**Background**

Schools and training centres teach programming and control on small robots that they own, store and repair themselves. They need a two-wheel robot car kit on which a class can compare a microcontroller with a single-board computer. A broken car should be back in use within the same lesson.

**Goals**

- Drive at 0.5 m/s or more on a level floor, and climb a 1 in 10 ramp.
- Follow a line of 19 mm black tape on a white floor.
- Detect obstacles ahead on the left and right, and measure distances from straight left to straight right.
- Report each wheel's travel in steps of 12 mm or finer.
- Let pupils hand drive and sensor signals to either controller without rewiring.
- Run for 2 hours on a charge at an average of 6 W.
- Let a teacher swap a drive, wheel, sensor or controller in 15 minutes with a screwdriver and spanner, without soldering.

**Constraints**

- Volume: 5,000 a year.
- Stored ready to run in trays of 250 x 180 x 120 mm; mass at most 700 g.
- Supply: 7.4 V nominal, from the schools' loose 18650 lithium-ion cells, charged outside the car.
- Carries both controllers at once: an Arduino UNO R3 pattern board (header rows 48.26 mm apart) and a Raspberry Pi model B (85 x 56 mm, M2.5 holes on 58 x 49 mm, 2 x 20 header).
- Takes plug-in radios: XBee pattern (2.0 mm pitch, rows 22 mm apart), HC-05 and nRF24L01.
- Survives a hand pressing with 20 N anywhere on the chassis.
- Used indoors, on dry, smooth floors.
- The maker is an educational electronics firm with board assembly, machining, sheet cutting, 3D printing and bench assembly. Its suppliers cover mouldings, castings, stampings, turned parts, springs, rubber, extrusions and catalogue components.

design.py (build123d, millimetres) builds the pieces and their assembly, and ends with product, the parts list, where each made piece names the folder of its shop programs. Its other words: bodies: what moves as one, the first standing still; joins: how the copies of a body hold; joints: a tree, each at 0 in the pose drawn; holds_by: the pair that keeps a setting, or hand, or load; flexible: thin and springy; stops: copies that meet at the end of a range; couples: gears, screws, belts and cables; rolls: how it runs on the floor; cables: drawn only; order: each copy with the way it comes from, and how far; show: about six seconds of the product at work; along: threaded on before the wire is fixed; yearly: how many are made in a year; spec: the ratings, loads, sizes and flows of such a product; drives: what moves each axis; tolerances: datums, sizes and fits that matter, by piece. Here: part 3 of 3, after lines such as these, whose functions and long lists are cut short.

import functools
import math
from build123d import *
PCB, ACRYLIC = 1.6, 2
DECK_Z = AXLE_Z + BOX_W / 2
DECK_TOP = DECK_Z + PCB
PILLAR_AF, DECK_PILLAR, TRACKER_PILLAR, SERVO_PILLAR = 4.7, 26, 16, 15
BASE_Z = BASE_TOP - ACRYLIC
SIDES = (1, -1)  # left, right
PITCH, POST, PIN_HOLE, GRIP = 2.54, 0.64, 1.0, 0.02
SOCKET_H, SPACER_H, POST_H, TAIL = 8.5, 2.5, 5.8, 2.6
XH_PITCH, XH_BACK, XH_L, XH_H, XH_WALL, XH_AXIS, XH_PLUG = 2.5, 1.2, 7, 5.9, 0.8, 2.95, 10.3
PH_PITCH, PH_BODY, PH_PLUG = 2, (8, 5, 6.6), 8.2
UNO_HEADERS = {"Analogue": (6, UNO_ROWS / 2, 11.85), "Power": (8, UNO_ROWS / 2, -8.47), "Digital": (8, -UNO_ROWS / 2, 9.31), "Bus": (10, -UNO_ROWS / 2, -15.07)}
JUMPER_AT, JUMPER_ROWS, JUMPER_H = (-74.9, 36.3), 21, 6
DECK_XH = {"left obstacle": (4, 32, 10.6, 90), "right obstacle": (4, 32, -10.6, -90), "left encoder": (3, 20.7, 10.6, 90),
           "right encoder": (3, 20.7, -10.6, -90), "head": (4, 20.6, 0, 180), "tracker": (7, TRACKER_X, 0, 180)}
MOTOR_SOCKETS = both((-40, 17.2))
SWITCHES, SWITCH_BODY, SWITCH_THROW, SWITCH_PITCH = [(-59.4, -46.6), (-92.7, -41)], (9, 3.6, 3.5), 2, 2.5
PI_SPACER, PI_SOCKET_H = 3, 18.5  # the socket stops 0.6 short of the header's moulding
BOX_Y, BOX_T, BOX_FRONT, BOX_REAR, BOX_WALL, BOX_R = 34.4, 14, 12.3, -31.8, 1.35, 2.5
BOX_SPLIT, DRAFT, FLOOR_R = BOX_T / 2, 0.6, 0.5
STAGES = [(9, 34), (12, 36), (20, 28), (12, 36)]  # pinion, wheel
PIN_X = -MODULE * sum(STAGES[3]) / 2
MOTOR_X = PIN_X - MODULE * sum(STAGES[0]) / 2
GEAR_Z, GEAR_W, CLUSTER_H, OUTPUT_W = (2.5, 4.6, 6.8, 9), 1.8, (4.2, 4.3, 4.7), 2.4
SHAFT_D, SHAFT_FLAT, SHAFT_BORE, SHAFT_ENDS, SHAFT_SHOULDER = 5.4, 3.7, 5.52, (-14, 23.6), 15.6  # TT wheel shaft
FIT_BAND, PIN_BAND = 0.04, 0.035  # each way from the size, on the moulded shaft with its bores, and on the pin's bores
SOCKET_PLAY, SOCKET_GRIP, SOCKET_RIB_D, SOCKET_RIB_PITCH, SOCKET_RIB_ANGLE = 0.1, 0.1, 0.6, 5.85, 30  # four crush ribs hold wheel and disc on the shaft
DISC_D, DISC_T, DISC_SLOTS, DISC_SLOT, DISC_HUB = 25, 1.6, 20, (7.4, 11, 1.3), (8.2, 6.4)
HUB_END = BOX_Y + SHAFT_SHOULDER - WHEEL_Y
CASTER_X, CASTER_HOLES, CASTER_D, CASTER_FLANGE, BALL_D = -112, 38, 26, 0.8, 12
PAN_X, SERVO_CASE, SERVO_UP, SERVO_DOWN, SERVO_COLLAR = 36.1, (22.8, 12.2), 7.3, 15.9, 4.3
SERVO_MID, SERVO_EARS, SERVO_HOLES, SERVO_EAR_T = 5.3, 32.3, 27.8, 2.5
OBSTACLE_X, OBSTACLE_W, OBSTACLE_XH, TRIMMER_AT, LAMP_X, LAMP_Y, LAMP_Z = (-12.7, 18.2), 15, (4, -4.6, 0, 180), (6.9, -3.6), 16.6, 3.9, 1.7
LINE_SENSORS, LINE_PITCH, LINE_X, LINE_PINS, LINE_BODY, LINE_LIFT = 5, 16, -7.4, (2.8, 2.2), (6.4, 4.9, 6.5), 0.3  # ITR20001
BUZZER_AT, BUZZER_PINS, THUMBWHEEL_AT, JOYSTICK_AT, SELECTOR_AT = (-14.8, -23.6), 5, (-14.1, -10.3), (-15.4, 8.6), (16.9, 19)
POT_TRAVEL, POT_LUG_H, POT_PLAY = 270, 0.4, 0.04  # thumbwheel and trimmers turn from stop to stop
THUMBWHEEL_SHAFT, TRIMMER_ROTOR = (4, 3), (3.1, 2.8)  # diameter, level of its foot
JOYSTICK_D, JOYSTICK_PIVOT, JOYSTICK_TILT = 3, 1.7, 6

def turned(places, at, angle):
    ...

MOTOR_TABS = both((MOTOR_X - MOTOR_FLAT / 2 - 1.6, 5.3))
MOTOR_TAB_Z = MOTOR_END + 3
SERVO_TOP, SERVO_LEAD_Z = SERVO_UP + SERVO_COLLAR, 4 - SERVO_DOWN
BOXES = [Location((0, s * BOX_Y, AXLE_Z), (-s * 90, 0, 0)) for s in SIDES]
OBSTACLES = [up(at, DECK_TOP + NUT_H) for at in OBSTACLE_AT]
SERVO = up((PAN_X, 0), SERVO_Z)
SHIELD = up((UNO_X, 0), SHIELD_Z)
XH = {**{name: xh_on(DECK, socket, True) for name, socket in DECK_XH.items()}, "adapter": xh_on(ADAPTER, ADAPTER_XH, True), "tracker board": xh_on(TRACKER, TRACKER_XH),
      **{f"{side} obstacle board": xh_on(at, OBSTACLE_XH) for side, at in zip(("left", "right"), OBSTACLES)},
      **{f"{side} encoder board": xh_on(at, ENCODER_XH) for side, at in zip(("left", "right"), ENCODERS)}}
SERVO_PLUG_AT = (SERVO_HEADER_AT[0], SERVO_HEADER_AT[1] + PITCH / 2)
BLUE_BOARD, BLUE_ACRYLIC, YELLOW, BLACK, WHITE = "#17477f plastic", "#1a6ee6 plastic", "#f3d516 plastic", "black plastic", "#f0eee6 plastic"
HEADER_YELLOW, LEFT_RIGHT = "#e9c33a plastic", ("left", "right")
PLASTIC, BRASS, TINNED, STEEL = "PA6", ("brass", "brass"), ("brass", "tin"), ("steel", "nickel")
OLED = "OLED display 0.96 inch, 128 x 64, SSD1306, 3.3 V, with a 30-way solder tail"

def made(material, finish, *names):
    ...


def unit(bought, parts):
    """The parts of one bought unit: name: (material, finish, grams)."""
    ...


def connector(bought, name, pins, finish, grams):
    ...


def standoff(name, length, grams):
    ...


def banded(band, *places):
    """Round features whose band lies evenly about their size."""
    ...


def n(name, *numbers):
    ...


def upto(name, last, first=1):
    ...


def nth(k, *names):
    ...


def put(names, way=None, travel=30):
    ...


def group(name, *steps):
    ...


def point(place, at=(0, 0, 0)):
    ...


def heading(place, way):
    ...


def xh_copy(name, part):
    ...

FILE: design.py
def xh_fitted(name):
    return put([xh_copy(name, "socket"), xh_copy(name, "pins")], heading(XH[name], (0, 0, 1)), 12)


def xh_plugged(name):
    return put([xh_copy(name, "plug")], heading(XH[name], (1, 0, 0)), 7)


def harness(colours, d, *stations):
    """Wires side by side; a station is a body, the middle of the bundle, the step from wire to wire, and its heading."""
    return [{"d": d, "finish": f"{colour} plastic", "through": [[body, [round(c + (k - (len(colours) - 1) / 2) * s, 2) for c, s in zip(at, step)], list(way)] for body, at, step, way in stations]}
            for k, colour in enumerate(colours)]


def mouth(name, body="frame", out=True, order=1):
    """The station in the back of an XH plug."""
    place = XH[name]
    return body, point(place, (XH_PLUG - 1.5, 0, XH_AXIS)), heading(place, (0, order * XH_PITCH, 0)), heading(place, (1 if out else -1, 0, 0))


def side_cables(side, s):
    sided = lambda *stations: [("frame", *[(x, s * y, z) for x, y, z in station]) for station in stations]
    k, plug_z = LEFT_RIGHT.index(side), DECK_Z - PH_PLUG + 1.5
    tabs = sorted((point(BOXES[k], (x - 0.5, y, MOTOR_TAB_Z)) for x, y in MOTOR_TABS), key=lambda p: p[2])
    x, y = MOTOR_SOCKETS[0]
    return [*harness(["yellow", "#3b3fa0", "black", "red"][::s], 1.2, mouth(f"{side} obstacle board", order=-s),
                     *sided(((14, 34.5, 52.6), (-0.8, 0, 1), (0, -1, 0)), ((19.5, 29.8, 51.5), (0.3, -0.2, 1.3), (1, -0.15, -0.4)), ((24.8, 28.9, 45), (1.35, 0, 0), (0.25, 0, -1)),
                            ((29.3, 26.4, 39.2), (0, 0, 1.5), (0.55, -0.85, 0))), mouth(f"{side} obstacle", out=False, order=-s)),
            *harness(["yellow", "black", "red"][::s], 1.2, mouth(f"{side} encoder board", order=s),
                     *sided(((18.6, 23.2, 52.6), (0.3, 1.1, 0.9), (0.65, 0.35, -0.65)), ((20.3, 24.9, 46), (1.4, 0.3, 0), (0, 0, -1))), mouth(f"{side} encoder", out=False, order=s)),
            *harness(["red"], 1.2, *sided(((x - 1, y, plug_z), (0, 0, 0), (0, 0, -1)), ((x, y - 3.5, 29), (0, 0, 0), (0.3, -0.8, -0.5))), ("frame", tabs[0], (0, 0, 0), (1, 0, 0))),
            *harness(["black"], 1.2, *sided(((x + 1, y, plug_z), (0, 0, 0), (0, 0, -1)), ((x + 1, y - 4.6, 31), (0, 0, 0), (0, -1, 0)), ((x + 2.5, y - 9.2, 35), (0, 0, 0), (0.5, -0.1, 0.85))),
                     ("frame", tabs[1], (0, 0, 0), (1, 0, 0)))]


def gearmotor(k):
    """Stacked on its lid, so that each gear finds its axle; the motor goes in last."""
    # Teeth, pin, thrust faces and the shaft's three journals take 0.3 g of silicone grease, safe on ABS, before the case closes
    out, inward = heading(BOXES[k - 1], (0, 0, 1)), heading(BOXES[k - 1], (0, 0, -1))
    return [group(f"motor {k}", put(nth(k, "Motor", "Motor cap", "Motor tabs", "Motor shaft")), put(nth(k, "Pinion"), out, 8)),
            group(f"gearmotor {k}", put(nth(k, "Gear lid")), *[put(nth(k, name), inward, 40) for name in ("Gear pin", "Output shaft", "Third gear", "Second gear", "First gear", "Gear case")],
                  put(n("Case screw", 2 * k - 1, 2 * k), out), put([f"@motor {k}"], inward), put(nth(k, "Motor strap"), inward, 40), put(nth(k, "Encoder disc"), inward, 12))]


ABOVE, BELOW = (0, 0, 1), (0, 0, -1)
ZIGBEE_PARTS = nth(1, "ZigBee board", "ZigBee chips", "ZigBee pins", "ZigBee aerial")
BLUETOOTH_PARTS = nth(1, "Bluetooth board", "Bluetooth radio", "Bluetooth chips", "Bluetooth parts", "Bluetooth aerial", "Bluetooth pins", "Bluetooth sleeve")
SONAR_PARTS = nth(1, "Sonar board", "Sonar pins and crystal", "Sonar chips") + upto("Sonar can", 2) + upto("Sonar mesh", 2)
SHIELD_HEADERS = {"Analogue": ("Analogue header", 1), "Power": ("Eight-way header", 1), "Digital": ("Eight-way header", 2), "Bus": ("Bus header", 1)}
XH_BOARD = {**{name: "Main board-1" for name in DECK_XH}, "adapter": "Adapter board-1", "tracker board": "Tracker board-1",
            **{f"{side} {kind} board": f"{kind.title()} board-{k}" for k, side in enumerate(LEFT_RIGHT, 1) for kind in ("obstacle", "encoder")}}
SOCKET_CREST = turned([((SHAFT_D - SOCKET_GRIP) / 2, 0)], (0, 0), SOCKET_RIB_ANGLE)[0]
# The gear train from the wheel back to the motor: body, its axis, the copy that is driven and the one that drives it
TRAIN = [("third gear", PIN_X, "Third gear", "Output shaft"), ("second gear", 0, "Second gear", "Third gear"), ("first gear", PIN_X, "First gear", "Second gear"), ("rotor", MOTOR_X, "Pinion", "First gear")]
# What is set by hand and stays by the friction of its wiper: rotor, body and place
POTS = {"thumbwheel": ("Thumbwheel-1", "Potentiometer-1", point(SHIELD, (*THUMBWHEEL_AT, PCB + THUMBWHEEL_SHAFT[1] + 1))),
        **{f"{side} trimmer": (*nth(k, "Trimmer rotor", "Trimmer"), point(board, (*TRIMMER_AT, PCB + TRIMMER_ROTOR[1] + 1))) for k, (side, board) in enumerate(zip(LEFT_RIGHT, OBSTACLES), 1)}}

product = {
    "name": "Two-wheel robot car kit",
    "yearly": 5000,
    "pieces": {
        **made("FR4", BLUE_BOARD, "Main board", "Shield board", "Obstacle board", "Encoder board", "Tracker board", "Adapter board"),
        **made("acrylic", BLUE_ACRYLIC, "Base", "Motor plate", "Servo plate"),
        **made("ABS", YELLOW, "Gear case", "Gear lid", "Rim"),
        **made("acetal (POM)", WHITE, "Pinion", "First gear", "Second gear", "Third gear", "Output shaft"),
        **made("ABS", BLACK, "Encoder disc"),
        **made("rubber NR", "black rubber", "Tyre"),
        **{name: {"bought": bought, "finish": "nickel"} for name, bought in (
            ("Screw", "ISO7045 M3x6"), ("Caster screw", "ISO7045 M3x8"), ("Sensor screw", "ISO7045 M3x10"), ("Motor bolt", "ISO7045 M3x25"), ("Nut", "ISO4032 M3"), ("Lock nut", "ISO10511 M3"),
            ("Computer screw", "ISO7045 M2.5x10"), ("Computer nut", "ISO4032 M2.5"), ("Ear screw", "ISO7045 M2x8"), ("Ear nut", "ISO4032 M2"),
            ("Case screw", "TAPPING 2x10"), ("Horn screw", "TAPPING 1.7x5"), ("Gear pin", "ISO2338 2x12"))},
        **standoff("Deck pillar", DECK_PILLAR, 3.5), **standoff("Tracker pillar", TRACKER_PILLAR, 1.9), **standoff("Servo pillar", SERVO_PILLAR, 1.8),
        "Computer spacer": {"bought": f"round spacer M2.5 x {PI_SPACER}, bore 2.7, outside 5, nylon", "material": PLASTIC, "finish": WHITE, "grams": 0.05},
        **unit("self-adhesive rubber foot 8 x 2.2, 1 kg", {"Bumper": ("polyurethane", "black rubber", 0.1), "Bumper adhesive": ("acrylic adhesive", "clear", 0.01)}),
        "Display tape": {"bought": "double-sided adhesive tape 0.2, cut 24 x 14", "material": "PET", "finish": WHITE, "grams": 0.08},
        **unit(f"ball castor {BALL_D}, {BASE_Z:g} high, pressed cup with a two-hole flange", {"Caster cup": ("steel", "zinc steel", 21), "Caster ball": ("steel", "chrome", 7.1)}),
        **unit("small brushed DC motor 130, 6 V, 9500 rpm, 1 A stalled, with knurled shaft and 100 nF suppressor",
               {"Motor": ("steel", "zinc steel", 15), "Motor cap": (PLASTIC, WHITE, 1.5), "Motor tabs": (*BRASS, 0.025), "Motor shaft": (*STEEL, 0.9)}),
        "Motor strap": {"bought": "retaining strap for a 130 motor, soft clear PVC", "material": "PVC", "finish": "clear", "grams": 0.4, "flexible": True},
        **unit("hobby servo SG90 micro 9 g with potentiometer feedback, 4.8 V, 0.18 N m",
               {"Servo case": ("PC", "#2424b4 plastic", 8.3), "Servo output": ("acetal (POM)", WHITE, 0.3), "Servo horn": (PLASTIC, WHITE, 0.4)}),
        **unit("battery holder 2 x 18650, for cells of 65 to 70 mm, surface mounted", {"Cell holder": (PLASTIC, BLACK, 14.7)}),
        "Cell contacts": {"bought": "battery holder 2 x 18650, for cells of 65 to 70 mm, surface mounted", "material": "stainless spring steel 301", "finish": "nickel", "grams": 1.4, "flexible": True},
        **unit("18650 lithium-ion battery cell 3.7 V 2.6 Ah, bare or with protection circuit, 65 to 70 mm long", {"Cell": (*STEEL, 45), "Cell sleeve": ("PVC", "#2f8cf2 plastic", 0.6)}),
        **unit("slide switch DPDT with detent, surface mounted, 12 V 0.1 A", {"Switch base": (PLASTIC, BLACK, 0.1), "Switch frame": (*STEEL, 0.15), "Switch slider": (PLASTIC, BLACK, 0.05)}),
        **connector("stacking socket 1 x 6, 2.54 mm, blue", "Analogue socket", "Analogue socket pins", "#2f7fe0 plastic", 0.4),
        **connector("stacking socket 1 x 8, 2.54 mm, red", "Power socket", "Power socket pins", "#cf2f4f plastic", 0.5),
        **connector("stacking socket 1 x 8, 2.54 mm, yellow", "Digital socket", "Digital socket pins", HEADER_YELLOW, 0.5),
        **connector("stacking socket 1 x 10, 2.54 mm, yellow", "Bus socket", "Bus socket pins", HEADER_YELLOW, 0.6),
        **connector("pin header 1 x 6, 2.54 mm", "Analogue header", "Analogue header pins", "#2f7fe0 plastic", 0.2),
        **connector("pin header 1 x 8, 2.54 mm", "Eight-way header", "Eight-way header pins", HEADER_YELLOW, 0.3),
        **connector("pin header 1 x 10, 2.54 mm", "Bus header", "Bus header pins", HEADER_YELLOW, 0.35),
        **connector("pin header 3 x 21, 2.54 mm", "Jumper block", "Jumper block pins", BLACK, 2.2),
        **connector("pin header 2 x 3, 2.54 mm", "Pin block", "Pin block pins", BLACK, 0.2),
        **connector("tall pin socket 2 x 20, 2.54 mm", "Computer socket", "Computer socket pins", BLACK, 4),
        **{name: entry for ways in (3, 4, 7) for name, entry in {
            **connector(f"JST XH compatible side-entry header, short body, {ways} ways, 3 A", f"XH{ways} socket", f"XH{ways} pins", WHITE, 0.1 * ways),
            **unit(f"JST XH plug, {ways} ways, keyed, on its lead, wired 1 to 1", {f"XH{ways} plug": (PLASTIC, WHITE, 0.15 * ways)})}.items()},
        **{name: unit(bought, {name: (material, finish, grams)})[name] for name, bought, material, finish, grams in (
            ("Jumper", "jumper 2.54 mm, open top", PLASTIC, HEADER_YELLOW, 0.1),
            ("Module socket", "pin socket 1 x 4, 2.54 mm", PLASTIC, BLACK, 0.3),
            ("Radio socket", "pin socket 2 x 4, 2.54 mm", PLASTIC, BLACK, 0.6),
            ("ZigBee socket", "pin socket 1 x 10, 2.0 mm", PLASTIC, BLACK, 0.3),
            ("Servo plug", "servo plug, 3 ways, on its lead", PLASTIC, BLACK, 0.5),
            ("Motor socket", "JST PH top-entry header, 2 ways, surface mounted, 2 A", PLASTIC, "#e4d9bb plastic", 0.3),
            ("Motor plug", "JST PH plug, 2 ways, keyed, on its lead", PLASTIC, WHITE, 0.3),
            ("Remote receiver", "infrared remote receiver 38 kHz, 5 V", "epoxy", BLACK, 0.4),
            ("Encoder fork", "slotted optical encoder sensor, 5 mm gap, shouldered body, pinned as the ITR9608", "PC", BLACK, 0.7),
            ("Line sensor", "reflective infrared sensor ITR20001", "PC", BLACK, 0.3))},
        **unit("infrared LED 5 mm, 940 nm, 50 mA", {"Emitter": ("epoxy", "clear", 0.25), "Emitter legs": (*TINNED, 0.03)}),
        **unit("infrared phototransistor 5 mm", {"Phototransistor": ("epoxy", BLACK, 0.25), "Phototransistor legs": (*TINNED, 0.03)}),
        **unit("trimmer 3362P, 10 k", {"Trimmer": (PLASTIC, "#2a55c0 plastic", 0.4), "Trimmer rotor": (*STEEL, 0.05)}),
        **unit(OLED, {"Display": ("glass", "#3c4146 plastic", 1.6), "Display polariser": ("PET", "#3a3358 plastic", 0.1), "Display tab": ("PET", "#2a7a66 plastic", 0.005)}),
        "Display tail": {"bought": OLED, "material": "polyimide", "finish": "#2e2a1c plastic", "grams": 0.06, "flexible": True},
        **unit("magnetic buzzer 9.6 mm, 5 V 30 mA", {"Buzzer": (PLASTIC, BLACK, 1), "Buzzer seal": ("PET", "white plastic", 0.02)}),
        **unit("thumbwheel potentiometer 10 k", {"Potentiometer": (PLASTIC, BLACK, 0.7), "Potentiometer legs": (*STEEL, 0.1), "Thumbwheel": (PLASTIC, BLACK, 0.4)}),
        **unit("five-way navigation switch, surface mounted, pinned as the SKRH", {"Joystick": (*STEEL, 0.3), "Joystick stem": (PLASTIC, "dark grey plastic", 0.05)}),
        **unit("ultrasonic ranging module HC-SR04, 5 V 15 mA", {"Sonar board": ("FR4", BLUE_BOARD, 2.8), "Sonar can": ("aluminium", "aluminium", 2), "Sonar mesh": ("steel", "blackened steel", 0.1),
                                                                "Sonar pins and crystal": (*STEEL, 0.7), "Sonar chips": ("epoxy", BLACK, 0.6)}),
        **unit("ZigBee radio module CC2530, XBee pattern, 3.3 V", {"ZigBee board": ("FR4", BLUE_BOARD, 2), "ZigBee chips": ("epoxy", BLACK, 0.4), "ZigBee pins": (*TINNED, 0.5), "ZigBee aerial": ("copper", "brass", 0.01)}),
        **unit("Bluetooth serial module HC-05, 3.6 to 6 V", {"Bluetooth board": ("FR4", "#1f68b4 plastic", 1.8), "Bluetooth radio": ("FR4", "#2c7a4e plastic", 0.6), "Bluetooth chips": ("epoxy", BLACK, 0.4),
                                                             "Bluetooth parts": (*STEEL, 0.06), "Bluetooth aerial": ("copper", "brass", 0.01), "Bluetooth pins": (*TINNED, 0.25), "Bluetooth sleeve": ("PVC", "clear", 0.2)}),
        **unit("radio module nRF24L01, 2.4 GHz, 3.3 V", {"Radio board": ("FR4", "#26262a plastic", 1.4), "Radio pins and crystal": (*STEEL, 0.8), "Radio aerial": ("copper", "brass", 0.01)}),
        **unit("UNO R3 compatible controller board, ATmega328P, 5 V", {"Controller board": ("FR4", BLUE_BOARD, 12), "Controller sockets": (PLASTIC, HEADER_YELLOW, 3), "Controller chips": ("epoxy", BLACK, 3.5),
                                                                       "Controller USB and crystal": (*STEEL, 1.5), "Controller joints": (*TINNED, 0.5)}),
        **unit("Raspberry Pi 3 model B single-board computer, 5 V", {"Computer board": ("FR4", "#1f7a48 plastic", 17), "Computer ports": (*STEEL, 19), "Computer chips": ("epoxy", BLACK, 4.8), "Computer pins": (*BRASS, 1.2)}),
    },
    "bodies": {
        "frame": ["Main board-1"],
        **{f"{side} {body}": nth(k, *names) for k, side in enumerate(LEFT_RIGHT, 1) for body, names in (
            ("wheel", ("Output shaft", "Rim", "Tyre", "Encoder disc")), ("third gear", ("Third gear",)), ("second gear", ("Second gear",)), ("first gear", ("First gear",)), ("rotor", ("Motor shaft", "Pinion")))},
        "head": nth(1, "Servo output", "Servo horn", "Adapter board") + upto("Horn screw", 3) + ["Module socket-2"] + [xh_copy("adapter", part) for part in ("socket", "pins", "plug")] + SONAR_PARTS,
        "caster ball": ["Caster ball-1"],
        "power switch": ["Switch slider-1"],
        "serial switch": ["Switch slider-2"],
        "joystick": ["Joystick stem-1"],
        **{name: [rotor] for name, (rotor, _, _) in POTS.items()},
    },
    # "press" on a plug, jumper, header or module is the friction of its contacts: all of them pull off by hand
    # The tyre's "press" is its stretched beads, the strap's "snap" its eyes pulled over the hooks, and a cell's "clamp" the holder's springs
    "joins": [
        *[[name, "Main board-1", "solder"] for name in [*upto("Cell contacts", 2), *upto("Switch frame", 2), *upto("Motor socket", 2), *[f"{name} socket pins-1" for name in UNO_HEADERS],
                                                        *nth(1, "Jumper block pins", "Module socket", "Radio socket", "Computer socket pins", "Pin block pins", "Remote receiver")]],
        *[[xh_copy(name, "pins"), board, "solder"] for name, board in XH_BOARD.items()],
        *[[xh_copy(name, "plug"), xh_copy(name, "socket"), "press"] for name in XH],
        *[[name, "Shield board-1", "solder"] for name in [*[f"{name} pins-{k}" for name, k in SHIELD_HEADERS.values()], "Pin block pins-2", *upto("ZigBee socket", 2), *nth(1, "Display tail", "Buzzer", "Potentiometer", "Joystick")]],
        *[[f"{header} pins-{k}", f"{name} socket-1", "press"] for name, (header, k) in SHIELD_HEADERS.items()],
        *[[f"{name} socket pins-1", "Controller sockets-1", "press"] for name in UNO_HEADERS],
        *[[name, "Jumper block pins-1", "press"] for name in upto("Jumper", JUMPER_ROWS)],
        *[[name, "Pin block pins-2", "press"] for name in upto("Jumper", JUMPER_ROWS + 3, JUMPER_ROWS + 1)],
        *[[name, "Tracker board-1", "solder"] for name in upto("Line sensor", LINE_SENSORS)],
        *[[*nth(k, a, b), how] for k in (1, 2) for a, b, how in (
            ("Emitter legs", "Obstacle board", "solder"), ("Phototransistor legs", "Obstacle board", "solder"), ("Trimmer", "Obstacle board", "solder"), ("Encoder fork", "Encoder board", "solder"),
            ("Motor plug", "Motor socket", "press"), ("Pinion", "Motor shaft", "press"), ("Motor strap", "Gear case", "snap"), ("Encoder disc", "Output shaft", "press"),
            ("Gear pin", "Gear lid", "press"), ("Motor", "Gear case", "press"), ("Rim", "Output shaft", "press"), ("Tyre", "Rim", "press"))],
        *[[name, "Main board-1", "press"] for name in upto("Encoder fork", 2)],
        *[[*nth(k, "Cell", "Cell contacts"), "clamp"] for k in (1, 2)],
        *[[name, "Controller board-1", "solder"] for name in nth(1, "Controller sockets", "Controller joints", "Controller chips", "Controller USB and crystal")],
        ["Computer ports-1", "Computer board-1", "solder"], ["Buzzer seal-1", "Buzzer-1", "glue"],
        ["Display tape-1", "Shield board-1", "glue"], ["Display-1", "Display tape-1", "glue"], ["Bumper adhesive-1", "Computer ports-1", "glue"],
        *[["ZigBee pins-1", name, "press"] for name in upto("ZigBee socket", 2)],
        ["Bluetooth pins-1", "Module socket-1", "press"], ["Radio pins and crystal-1", "Radio socket-1", "press"], ["Computer pins-1", "Computer socket-1", "press"],
        ["Servo plug-1", "Pin block pins-1", "press"], ["Module socket-2", "Adapter board-1", "solder"], ["Sonar pins and crystal-1", "Module socket-2", "press"],
    ],
    "joints": [
        *[{"name": f"{side} {body}", "type": "hinge", "on": "frame", "moves": f"{side} {body}", "at": point(box, (x, 0, BOX_SPLIT)), "axis": [0, 1, 0]}
          for side, box in zip(LEFT_RIGHT, BOXES) for body, x in [("wheel", 0)] + [row[:2] for row in TRAIN]],
        {"name": "pan", "type": "hinge", "on": "frame", "moves": "head", "at": point(SERVO, (0, 0, SERVO_TOP)), "axis": [0, 0, 1], "range": [-90, 90]},
        {"name": "caster", "type": "ball", "on": "frame", "moves": "caster ball", "at": [CASTER_X, 0, BALL_D / 2], "axis": [0, 1, 0], "range": [-180, 180]},  # rolls without end
        *[{"name": name, "type": "slide", "on": "frame", "moves": name, "at": [*at, DECK_TOP + SWITCH_BODY[2]], "axis": [1, 0, 0], "range": [0, SWITCH_THROW], "holds_by": nth(k, "Switch slider", "Switch frame")}
          for k, (name, at) in enumerate(zip(("power switch", "serial switch"), SWITCHES), 1)],
        *[{"name": name, "type": "hinge", "on": "frame", "moves": name, "at": at, "axis": [0, 0, 1], "range": [-POT_TRAVEL / 2, POT_TRAVEL / 2], "holds_by": pair} for name, (*pair, at) in POTS.items()],
        # The joystick's contact domes set it upright again; its fifth way, a push of 0.15 down the stem, has no joint
        {"name": "joystick", "type": "ball", "on": "frame", "moves": "joystick", "at": point(SHIELD, (*JOYSTICK_AT, PCB + JOYSTICK_PIVOT)), "axis": [0, 0, 1],
         "range": [-JOYSTICK_TILT, JOYSTICK_TILT], "holds_by": "hand"},
    ],
    "stops": [*[{"joint": name, "at": at, "between": nth(k, "Switch slider", "Switch frame")} for k, name in enumerate(("power switch", "serial switch"), 1) for at in (0, SWITCH_THROW)],
              *[{"joint": name, "at": s * POT_TRAVEL / 2, "between": pair} for name, (*pair, _) in POTS.items() for s in SIDES]],
    "couples": [{"follows": f"{side} {body}", "drive": f"{side} {before}", "ratio": -wheel / pinion, "between": nth(k, a, b)}
                for k, side in enumerate(LEFT_RIGHT, 1) for (body, _, a, b), before, (pinion, wheel) in zip(TRAIN, ["wheel"] + [row[0] for row in TRAIN], STAGES[::-1])],
    "tolerances": {
        "Output shaft": {"features": banded(FIT_BAND, *[(SHAFT_D / 2, 0, z) for z in (GEAR_Z[1], BOX_T)])},
        "Gear case": {"features": banded(FIT_BAND, (0, 0, BOX_WALL)) + banded(PIN_BAND, (PIN_X, 0, BOX_WALL))},
        "Gear lid": {"features": banded(FIT_BAND, (0, 0, BOX_T - BOX_WALL)) + banded(PIN_BAND, (PIN_X, 0, BOX_T - BOX_WALL))},
        **{name: {"features": banded(band, (0, 0, GEAR_W))} for name, band in (("First gear", PIN_BAND), ("Second gear", FIT_BAND), ("Third gear", PIN_BAND))},
        **{name: {"features": banded(FIT_BAND, (*SOCKET_CREST, z))} for name, z in (("Rim", HUB_END + 4), ("Encoder disc", DISC_T))},
    },
    "drives": [*[{"joint": f"{side} wheel", "by": nth(k, "Motor", "Motor shaft"), "rated": 0.02, "peak": 0.08, "speed": 1200} for k, side in enumerate(LEFT_RIGHT, 1)],
               {"joint": "pan", "by": nth(1, "Servo case", "Servo output"), "rated": 0.06, "peak": 0.18, "speed": 500}],
    "rolls": {"along": [1, 0, 0], "wheels": [["left wheel", "Tyre-1"], ["right wheel", "Tyre-2"]]},
    # Rails: the two cells, with a 5 A resettable fuse between them, give 7.4 V through two 12 A MOSFETs to VM; the peak load is 4.7 A.
    # A two-cell protection chip opens a 10 milliohm MOSFET in the negative lead when either cell falls below 2.8 V, or at 0.1 V across it, which is 10 A.
    # It is of the kind that starts again without a charger, since the cells are charged outside the car.
    # VM feeds two bridges of 12 A MOSFETs (a stalled motor takes 1.15 A; 80% duty gives the motors their 6 V) and the LM2596, which gives 5.1 V, 3 A.
    # 5 V feeds the computer (1.3 A), the servo (0.7 A stalled) and the sensors (0.35 A); at that peak and 3.53 V a cell, VM is 6 V and the rail 4.75 V.
    # A diode feeds controller and shield (0.35 A) from 5 V, and the nRF24L01's 3.3 V regulator, so a USB lead powers these and nothing else.
    # Left and right motor: bridges A and B, whose gates a TC4467 drives from IN1 to IN4, ENA and ENB, by the two-wire PH leads. Pan servo: output S1, by its three-wire lead.
    # Encoders: inputs CNTL and CNTR, by the three-wire leads. Obstacle boards: DL, AL and DR, AR, by the four-wire leads.
    # Ultrasonic module: TRIG and ECHO, by the head's four-wire lead. Line sensors: TLC1543 inputs 0 to 4, by the seven-wire lead.
    # The nRF24L01 shares D11 to D13 with the TLC1543 and the ultrasonic module; a port expander on the I2C bus selects and enables it.
    # The head's lead has 70 mm of slack under the deck, of which a full pan takes up to 25; the servo's lead is longer than drawn
    "cables": [
        *[cable for side, s in zip(LEFT_RIGHT, SIDES) for cable in side_cables(side, s)],
        *harness(["#3b3fa0", "yellow", "black", "red"], 1.2, mouth("adapter", "head", order=-1),
                 ("frame", (14, -8, 73), (1.1, 0, -0.7), (0.1, -0.9, -0.4)), ("frame", (19, -22.5, 61), (1.3, 0.3, 0), (0.15, -0.55, -0.8)), ("frame", (18.9, -27.2, 45), (1.3, 0, 0), (0, 0, -1)),
                 ("frame", (17.5, -22, 33), (1.3, 0, 0), (-0.3, 0.85, -0.45)), ("frame", (9, -13.5, 29), (0.2, 1.3, 0), (-1, 0.2, 0)), ("frame", (-6, -3, 29), (1.3, 0.2, 0), (-0.2, 1, 0)),
                 ("frame", (4, 11, 29.5), (0, 0, 1.3), (1, 0, 0.05)), ("frame", (14.5, 2, 31), (1.3, 0, 0), (0, -1, 0.1)), ("frame", (7, -5, 33), (0, -1.3, 0), (-1, 0.15, 0.15)),
                 ("frame", (2, -2, 37.3), (0, -1.8, 0), (0, 0.4, 0.9)), mouth("head", out=False, order=-1)),
        *harness(["#6b3a1e", "red", "#f07f1e"], 1.1, ("frame", point(SERVO, (SERVO_MID - SERVO_CASE[0] / 2 + 1, 0, SERVO_LEAD_Z)), (0, -1.1, 0), (-1, 0, 0)),
                 ("frame", (24.5, 8, 53), (-1.1, 0, 0), (0, 1, 0.25)), ("frame", (25, 20, 53), (-1.1, 0, 0), (0, 0.8, -0.6)), ("frame", (25.5, 24.2, 44), (-1.1, 0, 0), (0, 0, -1)),
                 ("frame", (24.5, 18, 35.5), (-1.1, 0, 0), (-0.15, -1, -0.1)), ("frame", (22.8, -2, 35.5), (-1.1, 0, 0), (0.1, -1, 0)), ("frame", (26, -8.5, 29.5), (-1.1, 0, 0), (0.4, 0, -1)),
                 ("frame", (29, -3, 23.5), (-1.4, 0, 0), (0.1, 1, 0)), ("frame", (*SERVO_PLUG_AT, DECK_Z - SPACER_H - 12), (-PITCH, 0, 0), (0, 0, 1))),
        *harness(["white", "#2f9a78", "#f07f1e", "yellow", "#3b3fa0", "black", "red"], 1, mouth("tracker"),
                 ("frame", (-138.6, 0, 37.3), (0, 2, 0), (0, 0, -1)), ("frame", (-134.4, 0, 33.7), (0, 1.6, 0), (1, 0, 0)), ("frame", (-126, 0, 35.8), (0, 1.6, 0), (1, 0, 0.15)),
                 ("frame", (-117, 0, 38.2), (0, 1.8, 0), (1, 0, 0)), ("frame", (-113, 0, 34.6), (0, 2.2, 0), (0, 0, -1)), mouth("tracker board", out=False)),
    ],
    "order": [
        put(["Main board-1"]),
        put(["Cell holder-1", *upto("Cell contacts", 2)], ABOVE),
        *[put(nth(k, "Switch base", "Switch frame", "Switch slider"), ABOVE) for k in (1, 2)],
        *[put(nth(1, name, f"{name} pins"), ABOVE) for name in [*[f"{name} socket" for name in UNO_HEADERS], "Jumper block"]],
        put(nth(1, "Module socket", "Remote receiver"), ABOVE), put(["Radio socket-1"], ABOVE),
        *[put(nth(1, name, f"{name} pins"), BELOW) for name in ("Computer socket", "Pin block")],
        put(upto("Motor socket", 2), BELOW), *[xh_fitted(name) for name in DECK_XH], *[xh_plugged(name) for name in DECK_XH],
        *[put(n("Jumper", *range(first, JUMPER_ROWS + 1, 2)), ABOVE) for first in (1, 2)],
        *[step for k, side in enumerate(LEFT_RIGHT, 1) for step in (
            group(f"{side} obstacle sensor", put(nth(k, "Obstacle board")), xh_fitted(f"{side} obstacle board"), put(nth(k, "Trimmer", "Trimmer rotor"), ABOVE),
                  *[put(nth(k, name, f"{name} legs"), ABOVE) for name in ("Emitter", "Phototransistor")], xh_plugged(f"{side} obstacle board"), put(nth(k, "Sensor screw"), ABOVE), put(nth(k, "Nut"), BELOW)),
            put([f"@{side} obstacle sensor"], ABOVE), put(nth(2 + k, "Nut"), BELOW))],
        put(upto("Motor plate", 4), ABOVE, 35),
        *[step for k, s in enumerate(SIDES, 1) for step in (
            *gearmotor(k), put([f"@gearmotor {k}"], BELOW, 40), put(n("Lock nut", 2 * k + 1, 2 * k + 2), (1, 0, 0), 60), put(n("Motor bolt", 2 * k - 1, 2 * k), (0, s, 0)))],
        put(upto("Motor plug", 2), BELOW),
        *[step for k, side in enumerate(LEFT_RIGHT, 1) for step in (
            group(f"{side} encoder", put(nth(k, "Encoder board")), xh_fitted(f"{side} encoder board"), put(nth(k, "Encoder fork"), BELOW), xh_plugged(f"{side} encoder board")),
            put([f"@{side} encoder"], ABOVE))],
        group("servo", put(["Servo plate-1"]), put(nth(1, "Servo case", "Servo output"), ABOVE), put(upto("Ear screw", 2), ABOVE), put(upto("Ear nut", 2), BELOW)),
        put(upto("Servo pillar", 2), ABOVE), put(n("Screw", 19, 20), BELOW), put(["@servo"], ABOVE), put(n("Screw", 9, 10), ABOVE), put(["Servo horn-1"], ABOVE), put(["Horn screw-1"], ABOVE), put(["Servo plug-1"], BELOW),
        group("adapter", put(["Adapter board-1"]), xh_fitted("adapter"), put(["Module socket-2"], ABOVE), xh_plugged("adapter")),
        put(["@adapter"], ABOVE), put(n("Horn screw", 2, 3), ABOVE), put(SONAR_PARTS, ABOVE),
        put(nth(1, "Controller board", "Controller sockets", "Controller joints", "Controller chips", "Controller USB and crystal"), BELOW),
        group("tracker", put(["Tracker board-1"]), put(upto("Line sensor", LINE_SENSORS), BELOW), xh_fitted("tracker board"), xh_plugged("tracker board"),
              put(upto("Tracker pillar", 2), ABOVE), put(n("Screw", 17, 18), BELOW)),
        put(["@tracker"], BELOW), put(n("Screw", 7, 8), ABOVE),
        group("base", put(["Base-1"]), put(nth(1, "Caster cup", "Caster ball"), BELOW), put(upto("Caster screw", 2), BELOW), put(upto("Lock nut", 2), ABOVE),
              put(upto("Computer spacer", 4), ABOVE), put(nth(1, "Computer board", "Computer ports", "Computer chips", "Computer pins"), ABOVE), put(upto("Computer screw", 4), ABOVE),
              put(upto("Computer nut", 4), BELOW), put(nth(1, "Bumper", "Bumper adhesive"), ABOVE), put(upto("Deck pillar", 6), ABOVE), put(upto("Screw", 16, 11), BELOW)),
        put(["@base"], BELOW, 40), put(upto("Screw", 6), ABOVE),
        *[step for k, s in enumerate(SIDES, 1) for step in (group(f"wheel {k}", put(nth(k, "Rim")), put(nth(k, "Tyre"), (0, s, 0), 35)), put([f"@wheel {k}"], (0, s, 0), 35))],
        group("shield", put(["Shield board-1"]), put(nth(1, "Joystick", "Joystick stem"), ABOVE), put(["Display tape-1"], ABOVE),
              put(nth(1, "Display", "Display tail", "Display polariser", "Display tab"), ABOVE), put(upto("ZigBee socket", 2), ABOVE),
              put(nth(1, "Buzzer", "Buzzer seal"), ABOVE), put(nth(1, "Potentiometer", "Potentiometer legs", "Thumbwheel"), ABOVE), put(nth(2, "Pin block", "Pin block pins"), ABOVE),
              *[put(nth(k, name, f"{name} pins"), BELOW) for name, k in SHIELD_HEADERS.values()], *[put([name], ABOVE) for name in upto("Jumper", JUMPER_ROWS + 3, JUMPER_ROWS + 1)]),
        put(["@shield"], ABOVE), *[put(nth(k, "Cell", "Cell sleeve"), ABOVE) for k in (1, 2)], put(ZIGBEE_PARTS, ABOVE),
        put(nth(1, "Radio board", "Radio pins and crystal", "Radio aerial"), ABOVE), put(BLUETOOTH_PARTS, ABOVE),
    ],
    "show": [{"move": {"roll": 220}, "seconds": 1.6}, {"move": {"pan": 80}, "seconds": 0.8}, {"move": {"pan": -80}, "seconds": 1.3}, {"move": {"pan": 0}, "seconds": 0.7}, {"move": {"roll": 0}, "seconds": 1.6}],
    "spec": {"grams": 594, "size": [210, 158, 109], "volts": 7.4, "watts": 6, "run_hours": 2},
}
